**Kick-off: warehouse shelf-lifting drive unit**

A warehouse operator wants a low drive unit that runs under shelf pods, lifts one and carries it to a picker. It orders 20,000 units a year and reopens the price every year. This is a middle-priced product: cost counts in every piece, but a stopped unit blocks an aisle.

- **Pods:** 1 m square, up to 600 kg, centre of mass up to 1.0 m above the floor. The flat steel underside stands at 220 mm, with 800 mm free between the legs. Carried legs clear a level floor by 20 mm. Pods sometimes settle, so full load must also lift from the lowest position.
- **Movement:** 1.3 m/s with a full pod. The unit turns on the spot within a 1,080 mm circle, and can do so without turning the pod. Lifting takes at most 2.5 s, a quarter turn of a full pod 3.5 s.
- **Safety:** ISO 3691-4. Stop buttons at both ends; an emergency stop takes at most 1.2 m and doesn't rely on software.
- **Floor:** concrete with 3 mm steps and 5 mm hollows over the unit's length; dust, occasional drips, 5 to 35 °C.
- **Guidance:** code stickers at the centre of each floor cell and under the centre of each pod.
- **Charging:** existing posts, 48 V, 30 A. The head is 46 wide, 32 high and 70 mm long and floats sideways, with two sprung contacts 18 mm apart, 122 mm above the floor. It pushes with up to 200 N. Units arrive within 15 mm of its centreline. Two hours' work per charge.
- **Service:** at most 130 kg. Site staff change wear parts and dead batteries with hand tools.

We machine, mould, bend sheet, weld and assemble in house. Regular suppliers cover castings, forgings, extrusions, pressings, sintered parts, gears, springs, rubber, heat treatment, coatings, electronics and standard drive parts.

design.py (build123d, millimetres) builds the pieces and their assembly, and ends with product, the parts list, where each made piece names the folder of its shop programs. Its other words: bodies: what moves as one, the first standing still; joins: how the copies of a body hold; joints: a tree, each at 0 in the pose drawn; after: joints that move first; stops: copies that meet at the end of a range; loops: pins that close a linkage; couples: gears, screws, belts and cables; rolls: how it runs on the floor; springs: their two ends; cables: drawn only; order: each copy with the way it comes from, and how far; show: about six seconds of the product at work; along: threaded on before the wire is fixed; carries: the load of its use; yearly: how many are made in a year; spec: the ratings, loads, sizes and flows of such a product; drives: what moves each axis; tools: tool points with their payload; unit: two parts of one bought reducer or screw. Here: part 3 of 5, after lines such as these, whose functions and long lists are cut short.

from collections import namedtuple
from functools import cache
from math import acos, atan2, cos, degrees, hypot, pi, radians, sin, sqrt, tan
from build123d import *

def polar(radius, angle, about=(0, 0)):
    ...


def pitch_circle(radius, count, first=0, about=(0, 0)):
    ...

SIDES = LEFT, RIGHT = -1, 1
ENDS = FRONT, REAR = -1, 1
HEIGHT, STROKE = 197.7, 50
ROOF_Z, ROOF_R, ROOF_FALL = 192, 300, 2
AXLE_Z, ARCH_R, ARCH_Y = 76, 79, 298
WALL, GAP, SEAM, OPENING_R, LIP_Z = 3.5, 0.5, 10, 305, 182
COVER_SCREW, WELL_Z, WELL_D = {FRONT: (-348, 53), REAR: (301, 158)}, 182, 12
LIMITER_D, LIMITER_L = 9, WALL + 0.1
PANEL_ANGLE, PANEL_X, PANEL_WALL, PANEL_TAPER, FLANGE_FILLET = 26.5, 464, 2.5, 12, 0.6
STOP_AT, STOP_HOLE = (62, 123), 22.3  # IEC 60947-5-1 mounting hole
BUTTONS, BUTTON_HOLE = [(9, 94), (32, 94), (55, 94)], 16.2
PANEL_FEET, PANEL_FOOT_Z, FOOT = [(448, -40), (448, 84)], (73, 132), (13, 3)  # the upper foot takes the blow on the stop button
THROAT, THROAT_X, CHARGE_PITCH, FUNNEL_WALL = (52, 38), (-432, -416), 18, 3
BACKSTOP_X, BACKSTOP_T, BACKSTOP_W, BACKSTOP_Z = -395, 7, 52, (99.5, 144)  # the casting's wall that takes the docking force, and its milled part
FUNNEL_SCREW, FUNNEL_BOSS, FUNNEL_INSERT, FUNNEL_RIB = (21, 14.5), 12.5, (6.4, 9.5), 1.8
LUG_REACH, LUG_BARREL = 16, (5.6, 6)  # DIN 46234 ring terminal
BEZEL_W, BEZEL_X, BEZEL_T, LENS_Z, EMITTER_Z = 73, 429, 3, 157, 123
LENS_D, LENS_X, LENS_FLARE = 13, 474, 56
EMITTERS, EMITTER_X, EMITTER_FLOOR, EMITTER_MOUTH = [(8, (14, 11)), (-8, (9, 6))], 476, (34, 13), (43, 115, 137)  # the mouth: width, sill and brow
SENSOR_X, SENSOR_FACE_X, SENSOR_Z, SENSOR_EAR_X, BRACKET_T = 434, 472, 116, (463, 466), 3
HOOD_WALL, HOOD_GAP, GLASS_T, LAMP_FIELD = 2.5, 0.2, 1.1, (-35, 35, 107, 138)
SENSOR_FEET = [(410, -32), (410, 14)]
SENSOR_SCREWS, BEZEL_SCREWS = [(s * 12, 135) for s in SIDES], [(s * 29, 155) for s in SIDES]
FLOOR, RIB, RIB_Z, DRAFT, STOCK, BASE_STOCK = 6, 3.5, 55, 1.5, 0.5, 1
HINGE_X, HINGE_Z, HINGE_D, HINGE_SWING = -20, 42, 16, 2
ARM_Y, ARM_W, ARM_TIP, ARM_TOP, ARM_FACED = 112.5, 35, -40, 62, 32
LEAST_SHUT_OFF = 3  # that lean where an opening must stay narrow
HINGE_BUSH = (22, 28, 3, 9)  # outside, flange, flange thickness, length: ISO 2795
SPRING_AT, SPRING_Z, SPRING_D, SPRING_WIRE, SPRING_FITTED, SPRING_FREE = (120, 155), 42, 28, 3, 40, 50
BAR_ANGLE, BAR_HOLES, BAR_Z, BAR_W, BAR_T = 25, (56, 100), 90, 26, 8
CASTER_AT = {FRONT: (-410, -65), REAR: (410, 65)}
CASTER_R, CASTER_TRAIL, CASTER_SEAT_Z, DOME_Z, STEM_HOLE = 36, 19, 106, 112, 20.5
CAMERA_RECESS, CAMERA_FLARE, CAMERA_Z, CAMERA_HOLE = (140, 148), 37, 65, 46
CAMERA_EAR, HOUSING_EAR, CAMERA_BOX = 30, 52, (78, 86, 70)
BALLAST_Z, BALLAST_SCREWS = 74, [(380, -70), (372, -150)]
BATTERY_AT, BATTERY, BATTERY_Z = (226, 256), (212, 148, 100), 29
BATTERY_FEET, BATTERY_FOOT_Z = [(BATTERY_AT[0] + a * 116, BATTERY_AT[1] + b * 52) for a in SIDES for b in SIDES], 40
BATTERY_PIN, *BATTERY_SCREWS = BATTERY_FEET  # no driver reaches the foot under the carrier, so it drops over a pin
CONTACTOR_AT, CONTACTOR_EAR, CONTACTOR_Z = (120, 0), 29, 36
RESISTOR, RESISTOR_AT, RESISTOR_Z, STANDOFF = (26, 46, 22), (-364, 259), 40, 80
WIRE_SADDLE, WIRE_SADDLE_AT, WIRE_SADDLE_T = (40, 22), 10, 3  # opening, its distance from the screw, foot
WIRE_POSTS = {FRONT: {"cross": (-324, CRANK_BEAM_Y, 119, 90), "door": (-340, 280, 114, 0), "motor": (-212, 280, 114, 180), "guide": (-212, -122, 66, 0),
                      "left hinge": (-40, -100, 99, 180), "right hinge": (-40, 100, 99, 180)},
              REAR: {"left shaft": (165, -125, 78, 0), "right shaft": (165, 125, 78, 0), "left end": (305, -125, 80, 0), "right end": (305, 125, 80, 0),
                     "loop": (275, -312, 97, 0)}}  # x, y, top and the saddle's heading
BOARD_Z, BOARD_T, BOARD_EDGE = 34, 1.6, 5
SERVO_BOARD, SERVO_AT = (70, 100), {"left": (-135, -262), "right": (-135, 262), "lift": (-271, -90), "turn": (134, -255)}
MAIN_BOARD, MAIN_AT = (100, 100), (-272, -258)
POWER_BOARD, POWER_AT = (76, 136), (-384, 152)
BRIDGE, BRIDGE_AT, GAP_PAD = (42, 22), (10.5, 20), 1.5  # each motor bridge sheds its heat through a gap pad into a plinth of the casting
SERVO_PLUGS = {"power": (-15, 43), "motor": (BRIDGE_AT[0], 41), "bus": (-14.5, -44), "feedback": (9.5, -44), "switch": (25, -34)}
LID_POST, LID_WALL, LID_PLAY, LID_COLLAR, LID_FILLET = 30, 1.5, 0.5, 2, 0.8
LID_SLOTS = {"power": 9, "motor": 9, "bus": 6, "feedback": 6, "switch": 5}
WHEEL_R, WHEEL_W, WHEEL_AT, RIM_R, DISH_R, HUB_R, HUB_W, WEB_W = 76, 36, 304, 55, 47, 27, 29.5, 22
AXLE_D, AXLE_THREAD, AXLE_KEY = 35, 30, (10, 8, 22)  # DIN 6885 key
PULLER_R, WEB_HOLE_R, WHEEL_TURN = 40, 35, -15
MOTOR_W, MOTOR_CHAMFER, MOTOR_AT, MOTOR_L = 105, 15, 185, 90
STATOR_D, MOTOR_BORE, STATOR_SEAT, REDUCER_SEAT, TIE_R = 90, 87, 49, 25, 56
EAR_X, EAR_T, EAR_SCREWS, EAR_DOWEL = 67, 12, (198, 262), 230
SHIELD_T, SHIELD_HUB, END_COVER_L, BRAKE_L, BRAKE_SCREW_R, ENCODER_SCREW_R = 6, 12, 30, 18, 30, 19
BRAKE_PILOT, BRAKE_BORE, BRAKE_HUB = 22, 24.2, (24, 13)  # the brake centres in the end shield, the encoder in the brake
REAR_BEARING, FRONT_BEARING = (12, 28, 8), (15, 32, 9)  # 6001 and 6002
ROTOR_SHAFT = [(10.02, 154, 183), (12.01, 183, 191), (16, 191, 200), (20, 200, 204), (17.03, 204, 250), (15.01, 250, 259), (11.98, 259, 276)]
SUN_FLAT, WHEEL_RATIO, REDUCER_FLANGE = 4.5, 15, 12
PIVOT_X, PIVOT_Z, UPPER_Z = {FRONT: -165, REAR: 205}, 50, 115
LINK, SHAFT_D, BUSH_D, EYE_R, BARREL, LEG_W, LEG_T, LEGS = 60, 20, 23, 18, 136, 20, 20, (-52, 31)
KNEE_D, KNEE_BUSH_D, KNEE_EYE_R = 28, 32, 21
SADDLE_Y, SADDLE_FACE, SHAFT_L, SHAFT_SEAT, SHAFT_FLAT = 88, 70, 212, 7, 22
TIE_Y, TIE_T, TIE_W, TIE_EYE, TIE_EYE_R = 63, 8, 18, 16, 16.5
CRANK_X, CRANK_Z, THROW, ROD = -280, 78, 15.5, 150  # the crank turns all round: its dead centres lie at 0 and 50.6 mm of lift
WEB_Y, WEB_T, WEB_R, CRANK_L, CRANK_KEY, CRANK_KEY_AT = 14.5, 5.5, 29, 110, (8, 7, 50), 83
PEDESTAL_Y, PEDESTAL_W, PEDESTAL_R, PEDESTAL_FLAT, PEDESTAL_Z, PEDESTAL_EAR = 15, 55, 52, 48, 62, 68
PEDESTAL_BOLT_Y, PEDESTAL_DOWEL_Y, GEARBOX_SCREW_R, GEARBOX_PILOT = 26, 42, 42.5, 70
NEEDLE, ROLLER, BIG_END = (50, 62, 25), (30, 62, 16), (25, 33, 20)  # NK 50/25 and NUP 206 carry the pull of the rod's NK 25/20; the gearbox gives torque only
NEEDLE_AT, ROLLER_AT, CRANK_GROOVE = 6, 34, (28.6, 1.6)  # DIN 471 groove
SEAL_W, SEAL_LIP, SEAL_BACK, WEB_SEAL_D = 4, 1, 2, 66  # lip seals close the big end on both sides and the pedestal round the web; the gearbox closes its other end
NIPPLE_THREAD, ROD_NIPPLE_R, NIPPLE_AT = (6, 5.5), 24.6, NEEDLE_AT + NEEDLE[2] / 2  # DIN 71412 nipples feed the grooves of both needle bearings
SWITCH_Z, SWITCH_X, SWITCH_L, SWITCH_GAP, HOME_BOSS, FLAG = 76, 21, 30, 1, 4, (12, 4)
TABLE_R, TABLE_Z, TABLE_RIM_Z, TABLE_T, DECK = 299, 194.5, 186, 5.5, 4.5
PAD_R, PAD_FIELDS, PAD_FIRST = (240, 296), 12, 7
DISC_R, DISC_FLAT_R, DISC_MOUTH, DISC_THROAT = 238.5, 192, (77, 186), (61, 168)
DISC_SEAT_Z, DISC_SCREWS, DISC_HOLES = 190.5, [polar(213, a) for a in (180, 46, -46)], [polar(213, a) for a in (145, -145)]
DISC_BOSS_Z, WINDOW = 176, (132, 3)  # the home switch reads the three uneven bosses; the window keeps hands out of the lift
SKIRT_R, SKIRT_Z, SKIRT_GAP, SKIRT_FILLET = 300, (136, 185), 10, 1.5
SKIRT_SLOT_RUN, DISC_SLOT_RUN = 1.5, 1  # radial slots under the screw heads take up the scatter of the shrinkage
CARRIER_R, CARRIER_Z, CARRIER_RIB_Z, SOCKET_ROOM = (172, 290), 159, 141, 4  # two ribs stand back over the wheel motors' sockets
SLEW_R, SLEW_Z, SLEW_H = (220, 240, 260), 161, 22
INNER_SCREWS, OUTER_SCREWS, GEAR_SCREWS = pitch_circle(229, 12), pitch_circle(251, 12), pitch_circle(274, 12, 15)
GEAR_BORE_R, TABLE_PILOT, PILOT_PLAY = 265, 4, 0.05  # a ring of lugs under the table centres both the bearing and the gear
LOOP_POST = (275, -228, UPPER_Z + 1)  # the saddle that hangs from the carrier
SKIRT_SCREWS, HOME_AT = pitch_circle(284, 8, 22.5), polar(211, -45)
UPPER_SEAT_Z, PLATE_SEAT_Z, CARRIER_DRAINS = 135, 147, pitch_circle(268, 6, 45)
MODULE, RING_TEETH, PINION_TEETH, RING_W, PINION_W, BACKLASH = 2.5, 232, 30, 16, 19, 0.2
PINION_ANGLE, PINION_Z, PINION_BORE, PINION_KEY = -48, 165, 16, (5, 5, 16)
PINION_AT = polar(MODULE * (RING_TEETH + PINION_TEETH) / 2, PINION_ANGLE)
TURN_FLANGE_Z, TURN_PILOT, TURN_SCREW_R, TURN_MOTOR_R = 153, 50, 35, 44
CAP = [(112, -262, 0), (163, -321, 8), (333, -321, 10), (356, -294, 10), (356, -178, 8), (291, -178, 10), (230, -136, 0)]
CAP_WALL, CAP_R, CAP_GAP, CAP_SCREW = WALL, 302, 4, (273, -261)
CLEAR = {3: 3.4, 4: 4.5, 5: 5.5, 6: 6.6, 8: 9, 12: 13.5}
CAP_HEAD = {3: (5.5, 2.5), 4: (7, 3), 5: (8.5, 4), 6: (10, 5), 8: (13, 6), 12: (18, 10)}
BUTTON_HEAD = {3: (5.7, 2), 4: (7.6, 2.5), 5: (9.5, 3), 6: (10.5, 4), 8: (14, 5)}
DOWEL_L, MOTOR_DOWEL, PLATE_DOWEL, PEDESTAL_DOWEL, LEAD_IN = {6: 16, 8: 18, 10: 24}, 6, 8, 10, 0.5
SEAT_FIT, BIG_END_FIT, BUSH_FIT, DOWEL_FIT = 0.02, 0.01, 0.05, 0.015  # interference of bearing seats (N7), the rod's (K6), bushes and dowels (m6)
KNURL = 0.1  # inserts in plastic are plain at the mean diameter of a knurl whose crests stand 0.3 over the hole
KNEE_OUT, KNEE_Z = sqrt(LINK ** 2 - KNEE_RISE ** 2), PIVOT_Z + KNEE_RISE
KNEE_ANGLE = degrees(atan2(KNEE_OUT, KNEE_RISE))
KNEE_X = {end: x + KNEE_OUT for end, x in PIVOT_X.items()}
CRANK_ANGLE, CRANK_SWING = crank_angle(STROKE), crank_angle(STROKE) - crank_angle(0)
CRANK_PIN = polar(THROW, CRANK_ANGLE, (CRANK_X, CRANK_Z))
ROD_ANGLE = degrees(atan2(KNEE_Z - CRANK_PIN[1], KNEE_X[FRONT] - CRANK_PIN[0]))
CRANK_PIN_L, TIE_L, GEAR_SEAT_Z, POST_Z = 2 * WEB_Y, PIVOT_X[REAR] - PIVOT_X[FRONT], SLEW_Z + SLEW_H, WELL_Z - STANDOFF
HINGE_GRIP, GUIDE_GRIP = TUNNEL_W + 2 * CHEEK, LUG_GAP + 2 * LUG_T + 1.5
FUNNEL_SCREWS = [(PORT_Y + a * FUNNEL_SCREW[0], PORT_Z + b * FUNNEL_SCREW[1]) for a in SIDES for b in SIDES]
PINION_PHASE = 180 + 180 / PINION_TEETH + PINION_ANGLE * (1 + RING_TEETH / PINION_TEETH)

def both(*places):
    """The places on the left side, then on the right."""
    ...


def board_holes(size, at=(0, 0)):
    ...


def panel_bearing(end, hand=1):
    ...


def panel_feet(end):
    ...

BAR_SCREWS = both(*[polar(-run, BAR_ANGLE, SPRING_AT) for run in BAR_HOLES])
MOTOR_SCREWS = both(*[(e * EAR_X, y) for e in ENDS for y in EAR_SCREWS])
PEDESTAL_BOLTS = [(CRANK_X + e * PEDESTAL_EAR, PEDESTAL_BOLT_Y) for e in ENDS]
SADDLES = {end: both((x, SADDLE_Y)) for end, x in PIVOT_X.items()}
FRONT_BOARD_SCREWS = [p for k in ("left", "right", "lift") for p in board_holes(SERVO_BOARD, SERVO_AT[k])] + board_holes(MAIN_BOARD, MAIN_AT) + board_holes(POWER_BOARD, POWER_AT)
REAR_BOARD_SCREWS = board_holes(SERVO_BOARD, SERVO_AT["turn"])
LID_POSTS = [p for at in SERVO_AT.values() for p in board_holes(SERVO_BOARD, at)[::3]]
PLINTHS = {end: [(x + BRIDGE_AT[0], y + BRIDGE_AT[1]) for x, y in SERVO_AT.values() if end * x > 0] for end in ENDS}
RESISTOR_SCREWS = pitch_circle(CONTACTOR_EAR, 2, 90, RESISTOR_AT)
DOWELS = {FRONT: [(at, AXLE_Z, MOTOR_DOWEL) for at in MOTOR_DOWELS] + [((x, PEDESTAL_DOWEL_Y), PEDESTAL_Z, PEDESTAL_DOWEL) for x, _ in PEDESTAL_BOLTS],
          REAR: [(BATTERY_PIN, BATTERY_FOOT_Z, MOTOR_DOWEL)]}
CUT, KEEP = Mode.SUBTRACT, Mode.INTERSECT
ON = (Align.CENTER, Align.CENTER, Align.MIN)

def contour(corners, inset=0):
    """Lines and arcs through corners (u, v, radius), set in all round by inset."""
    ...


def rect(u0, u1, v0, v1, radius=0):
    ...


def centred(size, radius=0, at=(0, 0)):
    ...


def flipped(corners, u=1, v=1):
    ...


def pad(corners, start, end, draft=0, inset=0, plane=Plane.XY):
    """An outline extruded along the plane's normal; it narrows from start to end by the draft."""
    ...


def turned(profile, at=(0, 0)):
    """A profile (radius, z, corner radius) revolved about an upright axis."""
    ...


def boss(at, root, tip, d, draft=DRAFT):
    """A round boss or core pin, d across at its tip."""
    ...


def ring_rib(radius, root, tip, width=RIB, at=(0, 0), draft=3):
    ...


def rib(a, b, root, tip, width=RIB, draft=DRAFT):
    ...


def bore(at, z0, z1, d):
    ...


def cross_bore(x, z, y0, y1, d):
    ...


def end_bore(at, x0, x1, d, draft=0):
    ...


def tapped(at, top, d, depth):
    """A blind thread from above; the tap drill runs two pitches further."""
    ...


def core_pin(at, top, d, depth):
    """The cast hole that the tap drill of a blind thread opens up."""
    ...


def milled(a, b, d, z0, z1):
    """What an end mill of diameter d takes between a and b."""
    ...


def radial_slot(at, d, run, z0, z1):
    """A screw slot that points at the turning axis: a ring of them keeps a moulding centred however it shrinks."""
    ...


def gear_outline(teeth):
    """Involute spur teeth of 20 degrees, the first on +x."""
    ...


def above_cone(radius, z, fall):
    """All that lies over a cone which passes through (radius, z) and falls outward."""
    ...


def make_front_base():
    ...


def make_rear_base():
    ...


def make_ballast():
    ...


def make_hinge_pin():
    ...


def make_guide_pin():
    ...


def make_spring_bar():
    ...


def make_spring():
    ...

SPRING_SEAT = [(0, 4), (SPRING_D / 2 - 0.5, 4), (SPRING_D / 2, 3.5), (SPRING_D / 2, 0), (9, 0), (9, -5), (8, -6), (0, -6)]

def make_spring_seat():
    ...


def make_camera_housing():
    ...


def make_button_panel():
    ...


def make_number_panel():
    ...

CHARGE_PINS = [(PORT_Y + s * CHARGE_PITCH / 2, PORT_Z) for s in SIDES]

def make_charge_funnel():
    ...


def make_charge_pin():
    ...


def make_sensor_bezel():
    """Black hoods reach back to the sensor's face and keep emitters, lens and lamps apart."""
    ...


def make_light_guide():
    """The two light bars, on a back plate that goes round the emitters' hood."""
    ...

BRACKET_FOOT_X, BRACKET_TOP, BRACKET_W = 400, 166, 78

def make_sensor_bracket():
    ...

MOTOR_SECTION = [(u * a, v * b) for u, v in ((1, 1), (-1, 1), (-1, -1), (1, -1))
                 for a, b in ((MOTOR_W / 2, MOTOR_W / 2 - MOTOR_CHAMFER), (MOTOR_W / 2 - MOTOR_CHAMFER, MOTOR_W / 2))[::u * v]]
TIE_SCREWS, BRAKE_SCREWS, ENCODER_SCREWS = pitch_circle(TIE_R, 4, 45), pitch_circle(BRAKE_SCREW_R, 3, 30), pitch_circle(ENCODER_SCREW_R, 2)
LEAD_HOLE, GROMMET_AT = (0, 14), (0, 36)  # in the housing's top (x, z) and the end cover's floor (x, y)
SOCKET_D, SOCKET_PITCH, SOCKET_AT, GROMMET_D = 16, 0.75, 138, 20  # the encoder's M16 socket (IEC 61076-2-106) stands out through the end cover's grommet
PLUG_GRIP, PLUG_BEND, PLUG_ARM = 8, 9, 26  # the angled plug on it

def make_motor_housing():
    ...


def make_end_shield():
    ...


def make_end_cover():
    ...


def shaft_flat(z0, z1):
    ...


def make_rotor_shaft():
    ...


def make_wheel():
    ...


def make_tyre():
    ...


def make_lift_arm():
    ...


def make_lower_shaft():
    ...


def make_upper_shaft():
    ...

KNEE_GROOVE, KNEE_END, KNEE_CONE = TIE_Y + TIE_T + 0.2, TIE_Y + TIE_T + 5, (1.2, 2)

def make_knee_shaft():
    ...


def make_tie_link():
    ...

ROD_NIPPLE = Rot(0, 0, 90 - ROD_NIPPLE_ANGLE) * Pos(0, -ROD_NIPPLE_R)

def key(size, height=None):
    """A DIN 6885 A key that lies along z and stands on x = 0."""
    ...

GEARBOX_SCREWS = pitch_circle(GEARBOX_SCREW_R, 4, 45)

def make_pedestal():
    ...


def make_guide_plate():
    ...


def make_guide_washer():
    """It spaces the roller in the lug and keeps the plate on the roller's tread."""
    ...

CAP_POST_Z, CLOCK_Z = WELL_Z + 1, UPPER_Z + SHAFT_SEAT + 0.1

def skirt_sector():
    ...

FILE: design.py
def make_skirt():
    """It rises with the carrier and closes the gap; the pinion reaches through its open sector."""
    low, high = SKIRT_Z
    section = contour([(SKIRT_R, low), (SKIRT_R - 0.7, high), (SKIRT_R - 3.1, high), (SKIRT_R - 3.5, CARRIER_Z + 3, SKIRT_FILLET), (CARRIER_R[1] - 12, CARRIER_Z + 3),
                       (CARRIER_R[1] - 12.1, CARRIER_Z), (SKIRT_R - 3.3, CARRIER_Z, SKIRT_FILLET), (SKIRT_R - 2.8, low)])
    blended = [e if e.geom_type == GeomType.LINE else Edge.make_spline([e @ 0, e @ 1], [e % 0, e % 1]) for e in section]  # the flange blends into the wall
    with BuildPart() as skirt:
        revolve(Plane.XZ.location * Face(Wire(blended)), Axis.Z)
        add(skirt_sector(), mode=CUT)
        add([radial_slot(at, CLEAR[4], SKIRT_SLOT_RUN, CARRIER_Z - 1, CARRIER_Z + 4) for at in SKIRT_SCREWS], mode=CUT)
    return skirt.part


TABLE_SCREW_Z, PILOT_R = TABLE_Z - 4, (SLEW_R[2] + PILOT_PLAY, GEAR_BORE_R - PILOT_PLAY)


def table_casting():
    under, step = TABLE_Z - TABLE_T, DISC_SEAT_Z - TABLE_T
    lug = ring_rib(sum(PILOT_R) / 2, under + 1, GEAR_SEAT_Z - TABLE_PILOT, PILOT_R[1] - PILOT_R[0] + 2 * STOCK, draft=2) & rib((0, 0), (0, TABLE_R), TABLE_Z, DISC_BOSS_Z, 16, 3)
    with BuildPart() as table:
        add(turned([(198, DISC_SEAT_Z), (DISC_R + 0.5, DISC_SEAT_Z), (DISC_R + 0.9, TABLE_Z), (TABLE_R - 1.3, TABLE_Z), (TABLE_R - 0.3, TABLE_Z - 1), (TABLE_R, TABLE_RIM_Z),
                    (TABLE_R - 4.5, TABLE_RIM_Z), (TABLE_R - 5, under), (DISC_R + 6, under), (DISC_R + 5.5, step), (197.6, step)]))
        add([ring_rib(hypot(*at), under + 1, GEAR_SEAT_Z - STOCK, 4) for at in (OUTER_SCREWS[0], GEAR_SCREWS[0])])
        add([lug.rotate(Axis.Z, 7.5 + a) for a in range(0, 360, 30)])
        add([boss(at, under + 1, GEAR_SEAT_Z - STOCK, 17, 3) for at in OUTER_SCREWS + GEAR_SCREWS] + [boss(at, step + 1, DISC_BOSS_Z, 10, 3) for at in DISC_SCREWS])
        add([boss(at, TABLE_Z + 1, TABLE_SCREW_Z, 11.5, 5) for at in OUTER_SCREWS + GEAR_SCREWS] + [core_pin(at, DISC_SEAT_Z, 5, 10) for at in DISC_SCREWS], mode=CUT)
    return table.part


def make_turntable():
    with BuildPart() as table:
        add(table_casting())
        add([turned(rect(*radii, GEAR_SEAT_Z - TABLE_PILOT - 1, GEAR_SEAT_Z)) for radii in ((SLEW_R[1], PILOT_R[0]), (PILOT_R[1], TABLE_R))], mode=CUT)
        add([bore(at, GEAR_SEAT_Z - 1, TABLE_Z, CLEAR[6]) for at in OUTER_SCREWS + GEAR_SCREWS] + [tapped(at, DISC_SEAT_Z, 5, 10) for at in DISC_SCREWS], mode=CUT)
    return table.part


def make_ring_gear():
    with BuildPart() as gear:
        extrude(gear_outline(RING_TEETH), amount=RING_W, dir=(0, 0, 1))
        Hole(GEAR_BORE_R)
        add(boss((0, 0), RING_W, RING_W - 2, 2 * GEAR_BORE_R - 2, 45), mode=CUT)
        with Locations(*GEAR_SCREWS):
            Hole(3)  # M6
    return gear.part


def make_pinion():
    with BuildPart() as pinion:
        extrude(gear_outline(PINION_TEETH), amount=PINION_W, dir=(0, 0, 1))
        Hole(PINION_BORE / 2)
        add(pad(rect(0, PINION_BORE / 2 + 2.3, -PINION_KEY[0] / 2, PINION_KEY[0] / 2), 0, PINION_W), mode=CUT)  # DIN 6885 keyway
    return pinion.part


def make_contact_ring():
    thickness = HEIGHT - TABLE_Z
    with BuildPart() as ring:
        add(turned([(PAD_R[0], 0), (PAD_R[1], 0), (PAD_R[1] - 0.6, thickness, 1), (PAD_R[0] + 0.6, thickness, 1)]))
        with Locations((0, 0, thickness - 1)), PolarLocations(sum(PAD_R) / 2, PAD_FIELDS, PAD_FIRST):
            Box(70, 3, 2, align=ON, mode=CUT)
    return ring.part


def disc_face(inset=0):
    """All under the centre disc's face: a flat rim, a shallow dish and the camera's funnel."""
    top = DISC_SEAT_Z + WALL - inset
    return turned([(DISC_R + inset, DISC_THROAT[1] - inset), (DISC_R + inset - 0.6, top), (DISC_FLAT_R, top), (DISC_MOUTH[0] + inset / 2, DISC_MOUTH[1] - inset, 10 - inset),
                   (DISC_THROAT[0] + inset / 2, DISC_THROAT[1] + 1 - inset), (DISC_THROAT[0] + inset / 2 - 0.1, DISC_THROAT[1] - inset)])


def make_centre_disc():
    with BuildPart() as disc:
        add(disc_face())
        add(disc_face(WALL).cut(*[rib(polar(66, a), polar(DISC_FLAT_R, a), 195, 178, 1.7, 0.7) for a in range(15, 360, 30)]), mode=CUT)
        add(turned([(DISC_THROAT[0], DISC_THROAT[1] - 2), (WINDOW[0] / 2, DISC_THROAT[1] - 2), (WINDOW[0] / 2 + 0.2, DISC_THROAT[1] + 4), (DISC_THROAT[0] + 0.1, DISC_THROAT[1] + 0.5)]))
        add(pad([(-168, 71, 4), (-198, 0, 170), (-168, -71, 4), (-68, -71, 4), (-128, 0, 90), (-68, 71, 4)], 180, 200).cut(disc_face(0.4)), mode=CUT)
        add(pad(rect(DISC_MOUTH[0] + 6, DISC_FLAT_R - 1, -0.5, 0.5), 180, 200).cut(disc_face(0.4)), mode=CUT)
        add([boss(at, 200, DISC_SEAT_Z + 1.5, 11, 3) for at in DISC_SCREWS] + [boss(at, 200, DISC_SEAT_Z - 1, 18, 30) for at in DISC_HOLES], mode=CUT)
        add([radial_slot(at, CLEAR[5], DISC_SLOT_RUN, DISC_SEAT_Z - 1, 200) for at in DISC_SCREWS], mode=CUT)
    return disc.part


def cap_body(inset=0):
    with BuildPart() as body:
        add(pad(CAP, SKIRT_Z[0] - inset, ROOF_Z + 8, 0.7, inset))
        add([above_cone(ROOF_R, ROOF_Z - inset, ROOF_FALL), boss(CAP_SCREW, 200, CAP_POST_Z + CAP_WALL - inset, WELL_D + 1.6 * inset, 2)], mode=CUT)
        if inset:
            roof = body.faces().filter_by(GeomType.CONE).sort_by(SortBy.AREA)[-1]
            fillet(roof.edges(), inset / 2)
    return body.part


def cap_open_side(grow=0):
    return boss((0, 0), SKIRT_Z[0] - 5, 200, 2 * (CAP_R + grow) - 1.5, LEAST_SHUT_OFF)


def make_motor_cap():
    with BuildPart() as cap:
        add(cap_body())
        add(cap_body(CAP_WALL), mode=CUT)
        add([cap_open_side(), boss(PINION_AT, 180, 200, 25, 2), bore(CAP_SCREW, CAP_POST_Z - 1, 200, LIMITER_D)], mode=CUT)
    return cap.part


def board(size, pegs=()):
    with BuildPart() as laminate:
        with BuildSketch():
            Rectangle(*size)
            with Locations(*board_holes(size)):
                Circle(1.6, mode=CUT)
        extrude(amount=BOARD_T)
        for at in pegs:
            add(bore(at, 0, BOARD_T, 3), mode=CUT)
    return laminate.part


def make_servo_board():
    x, y = SERVO_PLUGS["motor"]
    return board(SERVO_BOARD, [(x + s * 10.87, y - 3.18) for s in SIDES])  # the pegs of the Mega-Fit motor plug


def make_main_board():
    return board(MAIN_BOARD)


def make_power_board():
    return board(POWER_BOARD)


def lid_body(top, grow=0):
    with BuildPart() as body:
        add(pad(centred(SERVO_BOARD), -BOARD_T, top, 1, -LID_PLAY - grow))
        fillet(body.edges().filter_by_position(Axis.Z, 0, top + 1), LID_FILLET + grow)
    return body.part


def lid_slots(start=-BOARD_T, grow=0):
    """Each lead rises through a slot that is open to the lid's end."""
    slots = [rect(x - width / 2, x + width / 2, y - way * width / 2, way * (SERVO_BOARD[1] / 2 + 6), 2)
             for name, width in LID_SLOTS.items() for x, y in [SERVO_PLUGS[name]] for way in [1 if y > 0 else -1]]
    return [pad(slot, LID_POST + LID_WALL + LID_COLLAR, start, -LEAST_SHUT_OFF, -grow) for slot in slots]


def make_board_lid():
    """It keeps drips and tyre dirt off a servo board; collars lead water past the slots. z = 0 is the board's top"""
    with BuildPart() as lid:
        add([lid_body(LID_POST + LID_WALL, LID_WALL), *lid_slots(LID_POST - LID_WALL, LID_WALL)])
        add(lid_body(2 * LID_POST, LID_WALL), mode=KEEP)
        add([lid_body(LID_POST), *lid_slots()], mode=CUT)
        with Locations(*board_holes(SERVO_BOARD)[::3]):
            Hole(CLEAR[3] / 2)
    return lid.part


# ---------------------------------------------------------------- Standard parts and bought units

def sleeve(inside, outside, length, start=0):
    return turned(rect(inside / 2, outside / 2, start, start + length))


def flanged_bush(inside, outside, flange, thickness, length):
    """z = 0 is under the flange."""
    return turned([(inside / 2, thickness), (flange / 2, thickness), (flange / 2, 0), (outside / 2, 0), (outside / 2, thickness - length + 0.4),
                   (outside / 2 - 0.3, thickness - length), (inside / 2, thickness - length)])


def stepped(*steps):
    """Diameters, each from one z to the next."""
    return turned([(0, steps[0][1]), *[(d / 2, z) for d, *ends in steps for z in ends], (0, steps[-1][2])])


def hexagon(across, z0, z1):
    return pad(pitch_circle(across / sqrt(3), 6), z0, z1)


def screw(head, socket, d, length):
    with BuildPart() as bolt:
        add(turned([(0, -length), (d / 2 - 0.4, -length), (d / 2, 0.4 - length), (d / 2, 0), *head, (0, head[-1][1])]))
        add(hexagon(socket, 0.45 * head[-1][1], 20), mode=CUT)
    return bolt.part


@cache
def make_cap_screw(d, length):
    across, socket = CAP_HEAD[d]
    return screw([(across / 2, 0), (across / 2, 0.9 * d), (across / 2 - 0.1 * d, d)], socket, d, length)


@cache
def make_button_screw(d, length):
    across, socket = BUTTON_HEAD[d]
    return screw([(across / 2, 0), (across / 2, 0.1 * d), (0.62 * d, 0.55 * d, 0.4 * d)], socket, d, length)


@cache
def make_tapping_screw(d, length):
    with BuildPart() as bolt:
        add(turned([(0, -length), (0.4, -length), (d / 2, 0.8 * d - length), (d / 2, 0), (0.95 * d, 0), (0.95 * d, 0.8 * d, 0.4 * d), (0, 0.8 * d)]))
        add([pad(centred(size), 0.4 * d, d) for size in ((d, 0.8), (0.8, d))], mode=CUT)
    return bolt.part


@cache
def make_nut(d, across, height):
    with BuildPart() as nut:
        add(hexagon(across, 0, height))
        Hole(d / 2)
    return nut.part


@cache
def make_clip(groove, outside, thickness):
    with BuildPart() as clip:
        add(sleeve(groove, outside, thickness))
        add(pad(rect(0, outside, -0.4 * groove, 0.4 * groove), 0, thickness), mode=CUT)
    return clip.part


@cache
def make_dowel(d):
    r, length = (d + DOWEL_FIT) / 2, DOWEL_L[d]
    return turned([(0, 0), (0.8 * r, 0), (r, 0.1 * d), (r, length - 0.1 * d), (0.8 * r, length), (0, length)])


@cache
def make_wire_saddle():
    """The screw stands on the origin; the leads run along x."""
    opening = rect(-WIRE_SADDLE[0] / 2, WIRE_SADDLE[0] / 2, WIRE_SADDLE_T, WIRE_SADDLE_T + WIRE_SADDLE[1], 3)
    with BuildPart() as clip:
        add([pad(rect(-6, WIRE_SADDLE_AT + 4, -8, 8, 2), 0, WIRE_SADDLE_T), pad(opening, WIRE_SADDLE_AT - 3, WIRE_SADDLE_AT + 3, inset=-2, plane=Plane.YZ)])
        add(pad(opening, WIRE_SADDLE_AT - 3, WIRE_SADDLE_AT + 3, plane=Plane.YZ), mode=CUT)
        Hole(CLEAR[4] / 2)
    return clip.part


def make_circlip():
    with BuildPart() as ring:
        add(sleeve(CRANK_GROOVE[0], CRANK_GROOVE[0] + 7, 1.5))
        add(pad(rect(0, ROLLER[0], -1.5, 1.5), 0, 1.5), mode=CUT)
    return ring.part


def standoff(d, across, length, stud):
    with BuildPart() as post:
        add([hexagon(across, 0, length), bore((0, 0), -stud, 0, d)])
        add(bore((0, 0), length - stud - 4, length, d), mode=CUT)
    return post.part


CASTER_RACE_Z, CASTER_W = CASTER_SEAT_Z - 14, 54


def make_caster_stem():
    return stepped((44, CASTER_RACE_Z - 10, CASTER_RACE_Z - 5.2), (28, CASTER_RACE_Z - 5.2, CASTER_RACE_Z + 0.1), (68, CASTER_RACE_Z + 0.1, CASTER_SEAT_Z - 5),
                   (74, CASTER_SEAT_Z - 5, CASTER_SEAT_Z), (20, CASTER_SEAT_Z, DOME_Z + 29))


def make_caster_nut():
    with BuildPart() as nut:
        add([hexagon(30, 0, 18), boss((0, 0), 18, 24, 24, 19)])
        Hole(10)
    return nut.part


def make_caster_fork():
    with BuildPart() as fork:
        add(pad([(-32, CASTER_RACE_Z), (-30, 74, 10), (CASTER_TRAIL - 9, CASTER_R - 12, 8), (CASTER_TRAIL + 13, CASTER_R - 12, 10), (32, CASTER_RACE_Z)],
                -CASTER_W / 2 - 4.5, CASTER_W / 2 + 4.5, plane=Plane.XZ))
        add(pad(centred((100, CASTER_W + 1)), 0, CASTER_RACE_Z - 5), mode=CUT)
        add([bore((0, 0), CASTER_RACE_Z - 5, CASTER_RACE_Z, 74), cross_bore(CASTER_TRAIL, CASTER_R, -CASTER_W / 2 - 4, CASTER_W / 2 + 4, 12)])
        add([pad(pitch_circle(10, 6, 0, (CASTER_TRAIL, CASTER_R)), s * (CASTER_W / 2 + 4), s * (CASTER_W / 2 + 11), plane=Plane.XZ) for s in SIDES])
        add(bore((0, 0), CASTER_RACE_Z - 6, CASTER_RACE_Z, 28.1), mode=CUT)
    return fork.part


def make_caster_wheel():
    half = [(6.05, CASTER_W / 2), (CASTER_R, CASTER_W / 2, 7), (CASTER_R, 1, 7), (14, 1)]
    return turned(half + flipped(half, v=-1)[::-1])


STATOR_AT = (ROTOR_SHAFT[4][1], MOTOR_AT + STATOR_SEAT)
FLANGE_AT, BRAKE_AT = MOTOR_AT + MOTOR_L, MOTOR_AT - SHIELD_T - BRAKE_L
AXLE_KEY_AT = WHEEL_AT + HUB_W / 2


def make_stator():
    a, b = STATOR_AT
    return turned([(27, a), (29, a), (29, a - 7, 2), (42, a - 7, 3), (42, a), (STATOR_D / 2 - 0.02, a), (STATOR_D / 2 - 0.02, b), (42, b), (42, b + 7, 3), (29, b + 7, 2), (29, b), (27, b)])


def make_rotor():
    return sleeve(17, 53, STATOR_AT[1] - STATOR_AT[0] + 2, STATOR_AT[0])


def flatted_hub(inside, outside, length, start):
    with BuildPart() as hub:
        add(bore((0, 0), start, start + length, outside))
        add(bore((0, 0), start, start + length, inside).cut(shaft_flat(start + 1.5, start + length).moved(Pos(0, 0.02))), mode=CUT)
    return hub.part


def make_reducer():
    seat = FLANGE_AT - REDUCER_SEAT
    with BuildPart() as case:
        add([stepped((STATOR_D - 0.04, seat, FLANGE_AT), (84, FLANGE_AT, WHEEL_AT - 3)), pad(MOTOR_SECTION, FLANGE_AT, FLANGE_AT + REDUCER_FLANGE)])
        add(boss((0, 0), seat - 1, seat + 1, FRONT_BEARING[1] - 0.2, 30), mode=CUT)
        add(stepped((FRONT_BEARING[1] + 0.02, seat, seat + FRONT_BEARING[2]), (26, seat + FRONT_BEARING[2], FLANGE_AT + 4), (66.1, FLANGE_AT + 4, WHEEL_AT - 9), (45.1, WHEEL_AT - 9, WHEEL_AT)), mode=CUT)
        add([bore(at, FLANGE_AT, WHEEL_AT, CLEAR[6]) for at in TIE_SCREWS], mode=CUT)
    return case.part


def make_sun_gear():
    return flatted_hub(12, 24, 19.8, ROTOR_SHAFT[-1][1])


def make_wheel_shaft():
    with BuildPart() as shaft:
        add(stepped((66, FLANGE_AT + 4.1, WHEEL_AT - 9.1), (45, WHEEL_AT - 9.1, WHEEL_AT), (AXLE_D - 0.03, WHEEL_AT, WHEEL_AT + HUB_W - 3), (AXLE_THREAD, WHEEL_AT + HUB_W - 3, WHEEL_AT + HUB_W + 8)))
        add([key(AXLE_KEY).moved(Pos(AXLE_D / 2 - 5, 0, AXLE_KEY_AT)), boss((0, 0), WHEEL_AT + HUB_W + 9, WHEEL_AT + HUB_W + 2, 4, 30)], mode=CUT)
        add(pad(rect(AXLE_THREAD / 2 - 4, AXLE_THREAD, -2.5, 2.5), WHEEL_AT + HUB_W, WHEEL_AT + HUB_W + 8).rotate(Axis.Z, -45), mode=CUT)  # the slot for a lock washer's tab
    return shaft.part


def make_wheel_nut():
    with BuildPart() as nut:
        add(turned([(AXLE_THREAD / 2, 0), (22.5, 0), (22.5, 5), (19, 7), (AXLE_THREAD / 2, 7)]))  # DIN 981 KM 6
        with PolarLocations(22.5, 4, 45):
            Box(4, 5, 20, mode=CUT)
    return nut.part


def make_brake():
    with BuildPart() as brake:
        add(stepped((72, BRAKE_AT, BRAKE_AT + BRAKE_L), (BRAKE_PILOT - 0.03, BRAKE_AT + BRAKE_L, BRAKE_AT + BRAKE_L + 2)))
        chamfer(brake.edges().filter_by(GeomType.CIRCLE).sort_by(Axis.Z)[-1], LEAD_IN)
        add(stepped((BRAKE_BORE, BRAKE_AT, BRAKE_AT + BRAKE_L - 2), (14, BRAKE_AT + BRAKE_L - 2, MOTOR_AT)), mode=CUT)
        add([stepped((8, BRAKE_AT, BRAKE_AT + 7), (CLEAR[4], BRAKE_AT + 7, MOTOR_AT)).moved(Pos(*at)) for at in BRAKE_SCREWS] + [bore(at, BRAKE_AT, BRAKE_AT + 7, 3) for at in ENCODER_SCREWS], mode=CUT)
    return brake.part


def make_encoder():
    pilot, tab = (BRAKE_BORE - 0.03) / 2, SOCKET_D / 2 + 2
    with BuildPart() as encoder:
        add(turned([(8.2, BRAKE_AT + 1.5), (pilot - 0.3, BRAKE_AT + 1.5), (pilot, BRAKE_AT + 1.2), (pilot, BRAKE_AT),
                    (23, BRAKE_AT), (23, BRAKE_AT - 3), (15, BRAKE_AT - 3), (15, BRAKE_AT - 7), (8.2, BRAKE_AT - 7)]))
        add([pad(rect(-tab, tab, 20, GROMMET_AT[1] + tab, 2), BRAKE_AT - 3, BRAKE_AT), bore(GROMMET_AT, SOCKET_AT, BRAKE_AT, SOCKET_D)])  # the socket for encoder and brake
        chamfer(encoder.edges().filter_by(GeomType.CIRCLE).sort_by(Axis.Z)[0], LEAD_IN)
        add([bore(at, BRAKE_AT - 4, BRAKE_AT, CLEAR[3]) for at in ENCODER_SCREWS], mode=CUT)
    return encoder.part


LIFT_GEARBOX_D, LIFT_GEARBOX_L, LIFT_MOTOR_L, LIFT_HUB_L, LIFT_SOCKET = 105, 130, 264, 62, (-46, 0, 190)


def make_lift_gearmotor():
    """z = 0 is the flange: gearbox, then motor, brake and encoder."""
    with BuildPart() as case:
        add(stepped((GEARBOX_PILOT - 0.04, -4, 0), (LIFT_GEARBOX_D, 0, LIFT_GEARBOX_L), (70, LIFT_GEARBOX_L, 244), (58, 244, LIFT_MOTOR_L)))
        add([pad(centred((80, 80), 12), LIFT_GEARBOX_L, 217), pad(rect(LIFT_SOCKET[0], -39, -12, 12), LIFT_SOCKET[2] - 25, LIFT_SOCKET[2] + 10)])
        add([stepped((50, -4, 0), (45.1, 0, 4), (55.1, 4, LIFT_HUB_L)), *[bore(at, 0, 18, 8) for at in GEARBOX_SCREWS]], mode=CUT)
    return case.part


def make_lift_output():
    with BuildPart() as hollow_shaft:
        add(stepped((45, 0, 4.1), (55, 4.1, LIFT_HUB_L - 0.1)))
        add([bore((0, 0), 0, LIFT_HUB_L - 6, ROLLER[0]), pad(centred((ROLLER[0] + 2 * 3.3, CRANK_KEY[0])), 0, LIFT_HUB_L - 6)], mode=CUT)  # DIN 6885 keyways
    return hollow_shaft.part


TURN_MOTOR_L, PINION_SEAT = 118, PINION_Z - TURN_FLANGE_Z


def make_turn_gearmotor():
    """z = 0 is the flange; gearhead, flat motor, brake and encoder hang under it."""
    with BuildPart() as case:
        add(stepped((64, -TURN_MOTOR_L, -92), (2 * TURN_MOTOR_R, -92, -56), (80, -56, 0), (TURN_PILOT - 0.04, 0, 5)))
        add([stepped((34.1, -24, -2), (22.1, -2, 5)), *[bore(at, -13, 0, 5) for at in pitch_circle(TURN_SCREW_R, 4, 45)]], mode=CUT)
    return case.part


def make_turn_output():
    top = PINION_SEAT + PINION_W - 0.5
    with BuildPart() as shaft:
        add(stepped((34, -23.9, -2.1), (22, -2.1, PINION_SEAT), (PINION_BORE - 0.02, PINION_SEAT, top)))
        add([key(PINION_KEY).moved(Pos(PINION_BORE / 2 - 3, 0, PINION_SEAT + PINION_W / 2)), bore((0, 0), top - 13, top, 5)], mode=CUT)
    return shaft.part


BATTERY_HEAD, BATTERY_TOP = [(328, 192, 4), (328, 318, 8), (215, 318, 4), (215, 250, 4), (268, 192, 4)], 172


def make_battery():
    """The cells lie low; protection, fuse and sockets stand in the corner outside the skirt."""
    with BuildPart() as pack:
        add([pad(centred(BATTERY, 8, BATTERY_AT), BATTERY_Z, BATTERY_Z + BATTERY[2]), pad(BATTERY_HEAD, BATTERY_Z + 50, BATTERY_TOP)])
        add([pad(centred((BATTERY[0] + 35, 20), 4, (BATTERY_AT[0], y)), BATTERY_FOOT_Z, BATTERY_FOOT_Z + 5) for _, y in BATTERY_FEET[:2]])
        add([bore(at, BATTERY_FOOT_Z, BATTERY_FOOT_Z + 5, CLEAR[6]) for at in BATTERY_FEET], mode=CUT)
    return pack.part


def eared(body, ear, hole, z0, z1):
    """A unit with two screw ears along y."""
    with BuildPart() as unit:
        add([body, pad(centred((14, 2 * ear + 12), 5), z0, z1)])
        add([bore(at, z0, z1, hole) for at in both((0, ear))], mode=CUT)
    return unit.part


def make_contactor():
    return eared(stepped((44, 0, 48), (36, 48, 54)), CONTACTOR_EAR, CLEAR[5], 0, 3)


def make_braking_resistor():
    return eared(pad(centred(RESISTOR, 2), 0, RESISTOR[2]), CONTACTOR_EAR, CLEAR[5], 0, 3)


def make_camera():
    """It looks along -z, through its ring of LEDs."""
    return eared(turned([(0, 14), (21, 14), (21, -15), (12, -15), (12, -12), (8, -12), (8, -17), (0, -17)]), CAMERA_EAR, CLEAR[4], 0, 3)

def make_obstacle_sensor():
    with BuildPart() as sensor:
        add([pad(rect(-22, 22, SENSOR_Z, BRACKET_TOP + 2, 3), SENSOR_X, SENSOR_FACE_X, plane=Plane.YZ), end_bore((0, LENS_Z), SENSOR_FACE_X, LENS_X + 1, LENS_D)])
        add(pad(rect(*LAMP_FIELD, 3), SENSOR_EAR_X[1], SENSOR_FACE_X, plane=Plane.YZ))  # the status lamps, behind the light bars
        add(pad(centred((68, 12), 3, (0, BEZEL_SCREWS[0][1])), *SENSOR_EAR_X, plane=Plane.YZ))
        add([end_bore(at, SENSOR_X, SENSOR_X + 10, 4) for at in SENSOR_SCREWS] + [end_bore(at, *SENSOR_EAR_X, 4) for at in BEZEL_SCREWS], mode=CUT)
    return sensor.part


STOP_DEPTH, BUTTON_DEPTH = 32, 24


def make_stop_button():
    return turned([(0, -STOP_DEPTH), (11, -STOP_DEPTH), (11, 0), (15.5, 0), (15.5, 4, 1), (9, 5), (9, 10), (15, 10), (14.5, 19, 4), (0, 20)])


def make_lit_button():
    return turned([(0, -BUTTON_DEPTH), (8, -BUTTON_DEPTH), (8, 0), (9, 0), (9, 2.5), (7.5, 2.5), (7.3, 4, 1), (0, 4.3)])


LUG_X = THROAT_X[1] + FUNNEL_WALL + 5.2  # each lug lies between two nuts


@cache
def make_charge_lug():
    with BuildPart() as lug:
        add([milled((0, 0), (-3, 0), 11, 0, 1), pad(rect(1 - LUG_REACH, 0, -2, 2), 0, 1), end_bore((0, LUG_BARREL[0] / 2 - 0.3), -LUG_REACH, LUG_BARREL[1] - LUG_REACH, LUG_BARREL[0])])
        Hole(3.25)
    return lug.part


def make_motor_socket():
    with BuildPart() as socket:
        add([pad(centred((22, 16), 2), 0, 9), bore((0, 0), -7, 0, 10)])
    return socket.part


def make_grommet():
    """Its barb snaps behind the end cover's floor."""
    inner, r = SOCKET_D / 2, GROMMET_D / 2
    return turned([(inner, 2), (r + 2, 2), (r + 2, 0), (r, 0), (r, -2.5), (r + 0.8, -2.5), (r - 0.3, -4.5), (inner, -4.5)])


def make_feedback_plug():
    """z = 0 is the socket's tip; the lead leaves along x."""
    with BuildPart() as angled:
        add([bore((0, 0), -PLUG_BEND - 7, PLUG_GRIP, SOCKET_D + 3), end_bore((0, -PLUG_BEND), 0, PLUG_ARM, 10)])
        add(bore((0, 0), 0, PLUG_GRIP, SOCKET_D), mode=CUT)
    return angled.part


def make_rod_seal():
    """The lip leans toward -z; the back stands clear of the pin and its fillet."""
    lip, case, half = BIG_END[0] / 2, BIG_END[1] / 2, SEAL_W / 2
    return turned([(lip, -half), (case, -half), (case, half), (lip + SEAL_BACK, half), (lip, SEAL_LIP - half)])


@cache
def make_grease_nipple():
    with BuildPart() as nipple:
        add([bore((0, 0), -NIPPLE_THREAD[1], 0, NIPPLE_THREAD[0]), hexagon(7, 0, 3), turned([(0, 3), (2.2, 3), (2.2, 4.5), (3.5, 6.5, 2), (1.5, 9), (0, 9)])])
    return nipple.part


def make_slewing_inner():
    with BuildPart() as ring:
        add(sleeve(2 * SLEW_R[0], 2 * SLEW_R[1] - 0.1, SLEW_H - 2))
        with Locations((0, 0, SLEW_H - 2)), Locations(*INNER_SCREWS):
            CounterBoreHole(CLEAR[6] / 2, 5.5, 7)
    return ring.part


def make_slewing_outer():
    with BuildPart() as ring:
        add(turned([(SLEW_R[1], 2), (SLEW_R[2], 2), (SLEW_R[2], SLEW_H - 1), (SLEW_R[2] - 1, SLEW_H), (SLEW_R[1], SLEW_H)]))
        with Locations(*OUTER_SCREWS):
            Hole(3)  # M6
    return ring.part


# ---------------------------------------------------------------- Placing

UP, OVER = Pos(0, 0, STROKE), Rot(180, 0, 0)
ALONG_X, AGAINST_X = Rot(0, 90, 0), Rot(0, -90, 0)


def across(x, y, z, way=1, angle=0):
    """A frame whose z runs across the body and whose x rises by the angle."""
    return Plane((x, y, z), x_dir=(cos(radians(angle)), 0, sin(radians(angle))), z_dir=(0, way, 0)).location


def at_height(places, z, piece):
    return [Pos(*at, z) * piece for at in places]


def on_axles(piece, station=0, places=((0, 0),), turn=Rot()):
    return [across(0, 0, AXLE_Z, s, 90 + 90 * s) * Pos(*at, station) * turn * piece for s in SIDES for at in places]


def on_panels(piece, x, places):
    return [Rot(0, 0, panel_bearing(end)) * Pos(x, *at) * ALONG_X * piece for end in ENDS for at in places]


ARMS = [place for x in PIVOT_X.values() for place in (Pos(x, 0, PIVOT_Z) * Rot(0, KNEE_ANGLE - 90, 0), UP * Pos(x, 0, UPPER_Z) * Rot(0, 90 - KNEE_ANGLE, 0) * OVER)]
WHEEL = Rot(0, 0, WHEEL_TURN)
CRANK, PEDESTAL = across(CRANK_X, WEB_Y, CRANK_Z, 1, CRANK_ANGLE), across(CRANK_X, PEDESTAL_Y, CRANK_Z)
LIFT_ROD = across(CRANK_PIN[0], 0, CRANK_PIN[1], 1, ROD_ANGLE)
TURN_AXIS = UP * Pos(*PINION_AT, TURN_FLANGE_Z)
PINION = TURN_AXIS * Rot(0, 0, PINION_PHASE)
POD_CAMERA_Z = CAMERA_Z + 1 + CAMERA_BOX[2] - 12
TRAILING = Rot(0, 0, 180)
WIRE_SADDLES = [Pos(x, y, top) * Rot(0, 0, heading) for end in ENDS for x, y, top, heading in WIRE_POSTS[end].values()] + [UP * Pos(*LOOP_POST) * OVER]

if __name__ == "__main__":
    hinge_bush, hinge_pin, guide_pin = flanged_bush(HINGE_D + 0.02, HINGE_BUSH[0] + BUSH_FIT, *HINGE_BUSH[1:]), make_hinge_pin(), make_guide_pin()
    spring_bar, button_panel, number_panel, camera = make_spring_bar(), make_button_panel(), make_number_panel(), make_camera()
    lift_arm, lower_shaft, upper_shaft, knee_shaft = make_lift_arm(), make_lower_shaft(), make_upper_shaft(), make_knee_shaft()
    pivot_bush, knee_bush = flanged_bush(SHAFT_D + 0.06, BUSH_D + BUSH_FIT, 30, 1.5, 21.5), sleeve(KNEE_D + 0.06, KNEE_BUSH_D + BUSH_FIT, LEG_W)
    tie_link, guide_plate, guide_washer, switch = make_tie_link(), make_guide_plate(), make_guide_washer(), stepped((8, 0, SWITCH_L))
    limiter, switch_nut = sleeve(6.4, LIMITER_D + KNURL, LIMITER_L), make_nut(8, 13, 4)
    feedback_plug, funnel_insert, rod_seal = make_feedback_plug(), sleeve(5, FUNNEL_INSERT[0] + KNURL, FUNNEL_INSERT[1]), make_rod_seal()
    assembly = Compound(children=[
        make_front_base(),  # Front base-1
        make_rear_base(),  # Rear base-1
        *[across(HINGE_X, s * ARM_Y + k * ARM_FACED / 2, HINGE_Z, k) * hinge_bush for k in SIDES for s in SIDES],  # Hinge bush
        *[across(HINGE_X, s * (ARM_Y + HINGE_GRIP / 2), HINGE_Z, s) * hinge_pin for s in SIDES],  # Hinge pin
        *[across(HINGE_X, s * (ARM_Y - HINGE_GRIP / 2), HINGE_Z, -s, -90) * make_clip(12, 23, 1.3) for s in SIDES],  # Hinge clip
        make_ballast(),  # Ballast-1
        *at_height(BALLAST_SCREWS, BALLAST_Z + FLOOR, make_cap_screw(8, 20)),  # Ballast screw
        *at_height(CASTER_AT.values(), 0, make_caster_stem()),  # Caster stem
        *at_height(CASTER_AT.values(), 0, TRAILING * make_caster_fork()),  # Caster fork
        *at_height(CASTER_AT.values(), 0, across(-CASTER_TRAIL, 0, CASTER_R) * make_caster_wheel()),  # Caster wheel
        *at_height(CASTER_AT.values(), DOME_Z, make_caster_nut()),  # Caster nut
        *at_height(both(SPRING_AT), SPRING_Z, make_spring()),  # Spring
        *at_height(both(SPRING_AT), SPRING_Z + SPRING_FITTED, make_spring_seat()),  # Spring seat
        *[Pos(*at, BAR_Z) * Rot(0, 0, s * BAR_ANGLE) * spring_bar for s, at in zip(SIDES, both(SPRING_AT))],  # Spring bar
        *at_height(BAR_SCREWS, BAR_Z + BAR_T, make_button_screw(8, 20)),  # Bar screw
        *at_height(both(SPRING_AT), SPRING_Z + SPRING_FITTED + SPRING_SEAT[0][1] + 20, make_button_screw(8, 20)),  # Preload screw
        *at_height(both(SPRING_AT), BAR_Z + BAR_T, make_nut(8, 13, 4)),  # Preload nut
        *[Pos(*at, z - DOWEL_L[d] / 2) * make_dowel(d) for at, z, d in DOWELS[FRONT] if d == MOTOR_DOWEL],  # Motor dowel
        *[Pos(*at, z - DOWEL_L[d] / 2) * make_dowel(d) for at, z, d in DOWELS[FRONT] if d == PEDESTAL_DOWEL],  # Pedestal dowel
        *[Pos(*at, z - DOWEL_L[d] / 2) * make_dowel(d) for at, z, d in DOWELS[REAR]],  # Battery pin
        *[place * make_wire_saddle() for place in WIRE_SADDLES],  # Wire saddle
        *[place * Pos(0, 0, WIRE_SADDLE_T) * make_button_screw(4, 10) for place in WIRE_SADDLES],  # Harness screw
        *on_axles(make_motor_housing(), MOTOR_AT),  # Motor housing
        *on_axles(make_stator()),  # Stator
        *on_axles(make_rotor()),  # Rotor
        *on_axles(make_rotor_shaft()),  # Rotor shaft
        *on_axles(sleeve(FRONT_BEARING[0], 20.4, FRONT_BEARING[2]), ROTOR_SHAFT[5][1]),  # Drive bearing inner
        *on_axles(sleeve(20.9, *FRONT_BEARING[1:]), ROTOR_SHAFT[5][1]),  # Drive bearing outer
        *on_axles(sleeve(REAR_BEARING[0], 17.1, REAR_BEARING[2]), ROTOR_SHAFT[1][1]),  # Tail bearing inner
        *on_axles(sleeve(17.6, *REAR_BEARING[1:]), ROTOR_SHAFT[1][1]),  # Tail bearing outer
        *on_axles(sleeve(22.5, 27.5, 1, -1), ROTOR_SHAFT[1][1]),  # Wave washer
        *on_axles(make_reducer()),  # Reducer
        *on_axles(make_sun_gear()),  # Sun gear
        *on_axles(make_wheel_shaft(), turn=WHEEL),  # Wheel shaft
        *on_axles(make_cap_screw(6, 25), FLANGE_AT + REDUCER_FLANGE, TIE_SCREWS),  # Reducer screw
        *on_axles(make_end_shield(), MOTOR_AT - SHIELD_T),  # End shield
        *on_axles(make_brake()),  # Brake
        *on_axles(flatted_hub(10, *BRAKE_HUB, BRAKE_AT + 2)),  # Brake hub
        *on_axles(make_cap_screw(4, 16), BRAKE_AT + 7, BRAKE_SCREWS, OVER),  # Brake screw
        *on_axles(make_encoder()),  # Encoder
        *on_axles(flatted_hub(10.06, 16.2, 6, BRAKE_AT - 6.5)),  # Encoder hub
        *on_axles(make_cap_screw(3, 8), BRAKE_AT - 3, ENCODER_SCREWS, OVER),  # Encoder screw
        *on_axles(make_end_cover(), MOTOR_AT - SHIELD_T - END_COVER_L),  # End cover
        *on_axles(make_cap_screw(5, 20), MOTOR_AT - SHIELD_T - 4, TIE_SCREWS, OVER),  # Tie screw
        *on_axles(make_motor_socket(), MOTOR_AT + LEAD_HOLE[1], [(LEAD_HOLE[0], MOTOR_W / 2)], Rot(-90, 0, 0)),  # Motor socket
        *on_axles(make_grommet(), MOTOR_AT - SHIELD_T - END_COVER_L, [GROMMET_AT], OVER),  # Grommet
        *[across(0, s * SOCKET_AT, AXLE_Z + GROMMET_AT[1], s, 180) * feedback_plug for s in SIDES],  # Feedback plug
        *at_height(MOTOR_SCREWS, AXLE_Z + EAR_T, make_cap_screw(8, 25)),  # Motor screw
        *on_axles(key(AXLE_KEY), AXLE_KEY_AT, turn=WHEEL * Pos(AXLE_D / 2 - 5, 0)),  # Wheel key
        *on_axles(make_wheel(), WHEEL_AT, turn=WHEEL),  # Wheel
        *on_axles(make_tyre(), WHEEL_AT, turn=WHEEL),  # Tyre
        *on_axles(make_wheel_nut(), WHEEL_AT + HUB_W),  # Wheel nut
        Pos(0, 0, CAMERA_Z + 9) * camera,  # Camera-1
        Pos(0, 0, POD_CAMERA_Z) * OVER * camera,  # Camera-2
        *at_height(both((0, CAMERA_EAR)), CAMERA_Z + 12, make_button_screw(4, 10)),  # Camera screw
        *at_height(both((0, CAMERA_EAR)), POD_CAMERA_Z - 3, OVER * make_button_screw(4, 10)),  # Camera screw
        Pos(0, 0, CAMERA_Z + 1) * make_camera_housing(),  # Camera housing-1
        *at_height([(e * HOUSING_EAR, 0) for e in ENDS], CAMERA_Z + 5, make_button_screw(5, 12)),  # Housing screw
        *at_height(PLINTHS[FRONT] + PLINTHS[REAR], BOARD_Z - GAP_PAD, pad(centred(BRIDGE, 7), 0, GAP_PAD)),  # Gap pad
        *at_height(SERVO_AT.values(), BOARD_Z, make_servo_board()),  # Servo board
        Pos(*MAIN_AT, BOARD_Z) * make_main_board(),  # Main board-1
        Pos(*POWER_AT, BOARD_Z) * make_power_board(),  # Power board-1
        *at_height([at for at in FRONT_BOARD_SCREWS + REAR_BOARD_SCREWS if at not in LID_POSTS], BOARD_Z + BOARD_T, make_button_screw(3, 8)),  # Board screw
        *at_height(LID_POSTS, BOARD_Z + BOARD_T, standoff(3, 5.5, LID_POST, 8)),  # Lid post
        *at_height(SERVO_AT.values(), BOARD_Z + BOARD_T, make_board_lid()),  # Board lid
        *at_height(LID_POSTS, BOARD_Z + BOARD_T + LID_POST + LID_WALL, make_button_screw(3, 8)),  # Lid screw
        Pos(*CONTACTOR_AT, CONTACTOR_Z) * make_contactor(),  # Contactor-1
        *at_height(both((CONTACTOR_AT[0], CONTACTOR_EAR)), CONTACTOR_Z + 3, make_button_screw(5, 12)),  # Contactor screw
        Pos(*RESISTOR_AT, RESISTOR_Z) * make_braking_resistor(),  # Braking resistor-1
        *at_height(RESISTOR_SCREWS, RESISTOR_Z + 3, make_button_screw(5, 12)),  # Resistor screw
        make_battery(),  # Battery-1
        *at_height(BATTERY_SCREWS, BATTERY_FOOT_Z + 5, make_cap_screw(6, 16)),  # Battery screw
        *[Rot(0, 0, panel_bearing(end)) * button_panel for end in ENDS],  # Button panel
        *[Pos(*at, z + FOOT[1]) * make_button_screw(5, 12) for end in ENDS for at, z in zip(panel_feet(end), PANEL_FOOT_Z)],  # Panel screw
        *on_panels(make_stop_button(), PANEL_X, [STOP_AT]),  # Stop button
        *on_panels(make_nut(22, 26, 5), PANEL_X - PANEL_WALL - 5, [STOP_AT]),  # Stop nut
        *on_panels(make_lit_button(), PANEL_X, BUTTONS),  # Lit button
        *on_panels(make_nut(16, 19, 3), PANEL_X - PANEL_WALL - 3, BUTTONS),  # Button nut
        make_charge_funnel(),  # Charge funnel-1
        *[Pos(THROAT_X[1], *at) * AGAINST_X * make_charge_pin() for at in CHARGE_PINS],  # Charge pin
        *[Pos(x, *at) * ALONG_X * make_nut(6, 10, 5.2) for x in (LUG_X - 5.2, LUG_X + 1) for at in CHARGE_PINS],  # Charge nut
        *[Pos(LUG_X, *at) * ALONG_X * make_charge_lug() for at in CHARGE_PINS],  # Charge lug
        *[Pos(BACKSTOP_X, *at) * AGAINST_X * funnel_insert for at in FUNNEL_SCREWS],  # Funnel insert
        *[Pos(BACKSTOP_X + BACKSTOP_T, *at) * ALONG_X * make_cap_screw(5, 16) for at in FUNNEL_SCREWS],  # Funnel screw
        make_sensor_bracket(),  # Sensor bracket-1
        make_obstacle_sensor(),  # Obstacle sensor-1
        make_sensor_bezel(),  # Sensor bezel-1
        make_light_guide(),  # Light guide-1
        pad(centred(EMITTER_FLOOR, at=(0, EMITTER_Z)), LENS_X - GLASS_T, LENS_X, plane=Plane.YZ),  # Emitter window-1
        *[Pos(SENSOR_X - BRACKET_T, *at) * AGAINST_X * make_button_screw(4, 10) for at in SENSOR_SCREWS],  # Sensor screw
        *[Pos(SENSOR_EAR_X[0], *at) * AGAINST_X * make_tapping_screw(3.5, 13) for at in BEZEL_SCREWS],  # Bezel screw
        *at_height(SENSOR_FEET, SENSOR_Z + BRACKET_T, make_button_screw(5, 12)),  # Bracket screw
        *[place * lift_arm for place in ARMS],  # Lift arm
        *[place * across(0, s * BARREL / 2, 0, s) * pivot_bush for place in ARMS for s in SIDES],  # Pivot bush
        *[place * across(LINK, y - LEG_W / 2, 0) * knee_bush for place in ARMS for y in LEGS],  # Knee bush
        *[across(x, 0, PIVOT_Z, -1) * lower_shaft for x in PIVOT_X.values()],  # Lower shaft
        *[UP * across(x, 0, UPPER_Z, -1) * upper_shaft for x in PIVOT_X.values()],  # Upper shaft
        *at_height(SADDLES[FRONT] + SADDLES[REAR], PIVOT_Z + SHAFT_SEAT, make_cap_screw(8, 30)),  # Saddle screw
        *at_height(SADDLES[FRONT] + SADDLES[REAR], UPPER_SEAT_Z + STROKE, make_cap_screw(8, 25)),  # Carrier screw
        *[across(x, 0, KNEE_Z) * knee_shaft for x in KNEE_X.values()],  # Knee shaft
        *[across(KNEE_X[FRONT], s * TIE_Y, KNEE_Z, s) * tie_link for s in SIDES],  # Tie link
        *[across(x, s * KNEE_GROOVE, KNEE_Z, s, -90) * make_clip(12, 23, 1.3) for x in KNEE_X.values() for s in SIDES],  # Knee clip
        PEDESTAL * make_pedestal(),  # Pedestal-1
        *at_height(PEDESTAL_BOLTS, POST_Z, make_cap_screw(12, 60)),  # Pedestal bolt
        PEDESTAL * Pos(0, 0, PEDESTAL_W) * make_lift_gearmotor(),  # Lift gearmotor-1
        CRANK * Pos(0, 0, PEDESTAL_Y + PEDESTAL_W - WEB_Y) * make_lift_output(),  # Lift output-1
        *[PEDESTAL * Pos(*at, 9) * OVER * make_cap_screw(8, 60) for at in GEARBOX_SCREWS],  # Gearbox screw
        PEDESTAL * sleeve(NEEDLE[0] + 0.04, *NEEDLE[1:], NEEDLE_AT),  # Crank bearing outer-1
        PEDESTAL * sleeve(2 * WEB_R, WEB_SEAL_D, SEAL_W),  # Crank seal-1
        *[place * Rot(90, 0, 0) * make_grease_nipple() for place in (PEDESTAL * Pos(0, -PEDESTAL_FLAT, NIPPLE_AT), LIFT_ROD * ROD_NIPPLE)],  # Grease nipple
        PEDESTAL * sleeve(NEEDLE[0] + 0.3, NEEDLE[1] - 0.2, ROLLER_AT - NEEDLE_AT - NEEDLE[2], NEEDLE_AT + NEEDLE[2]),  # Bearing spacer-1
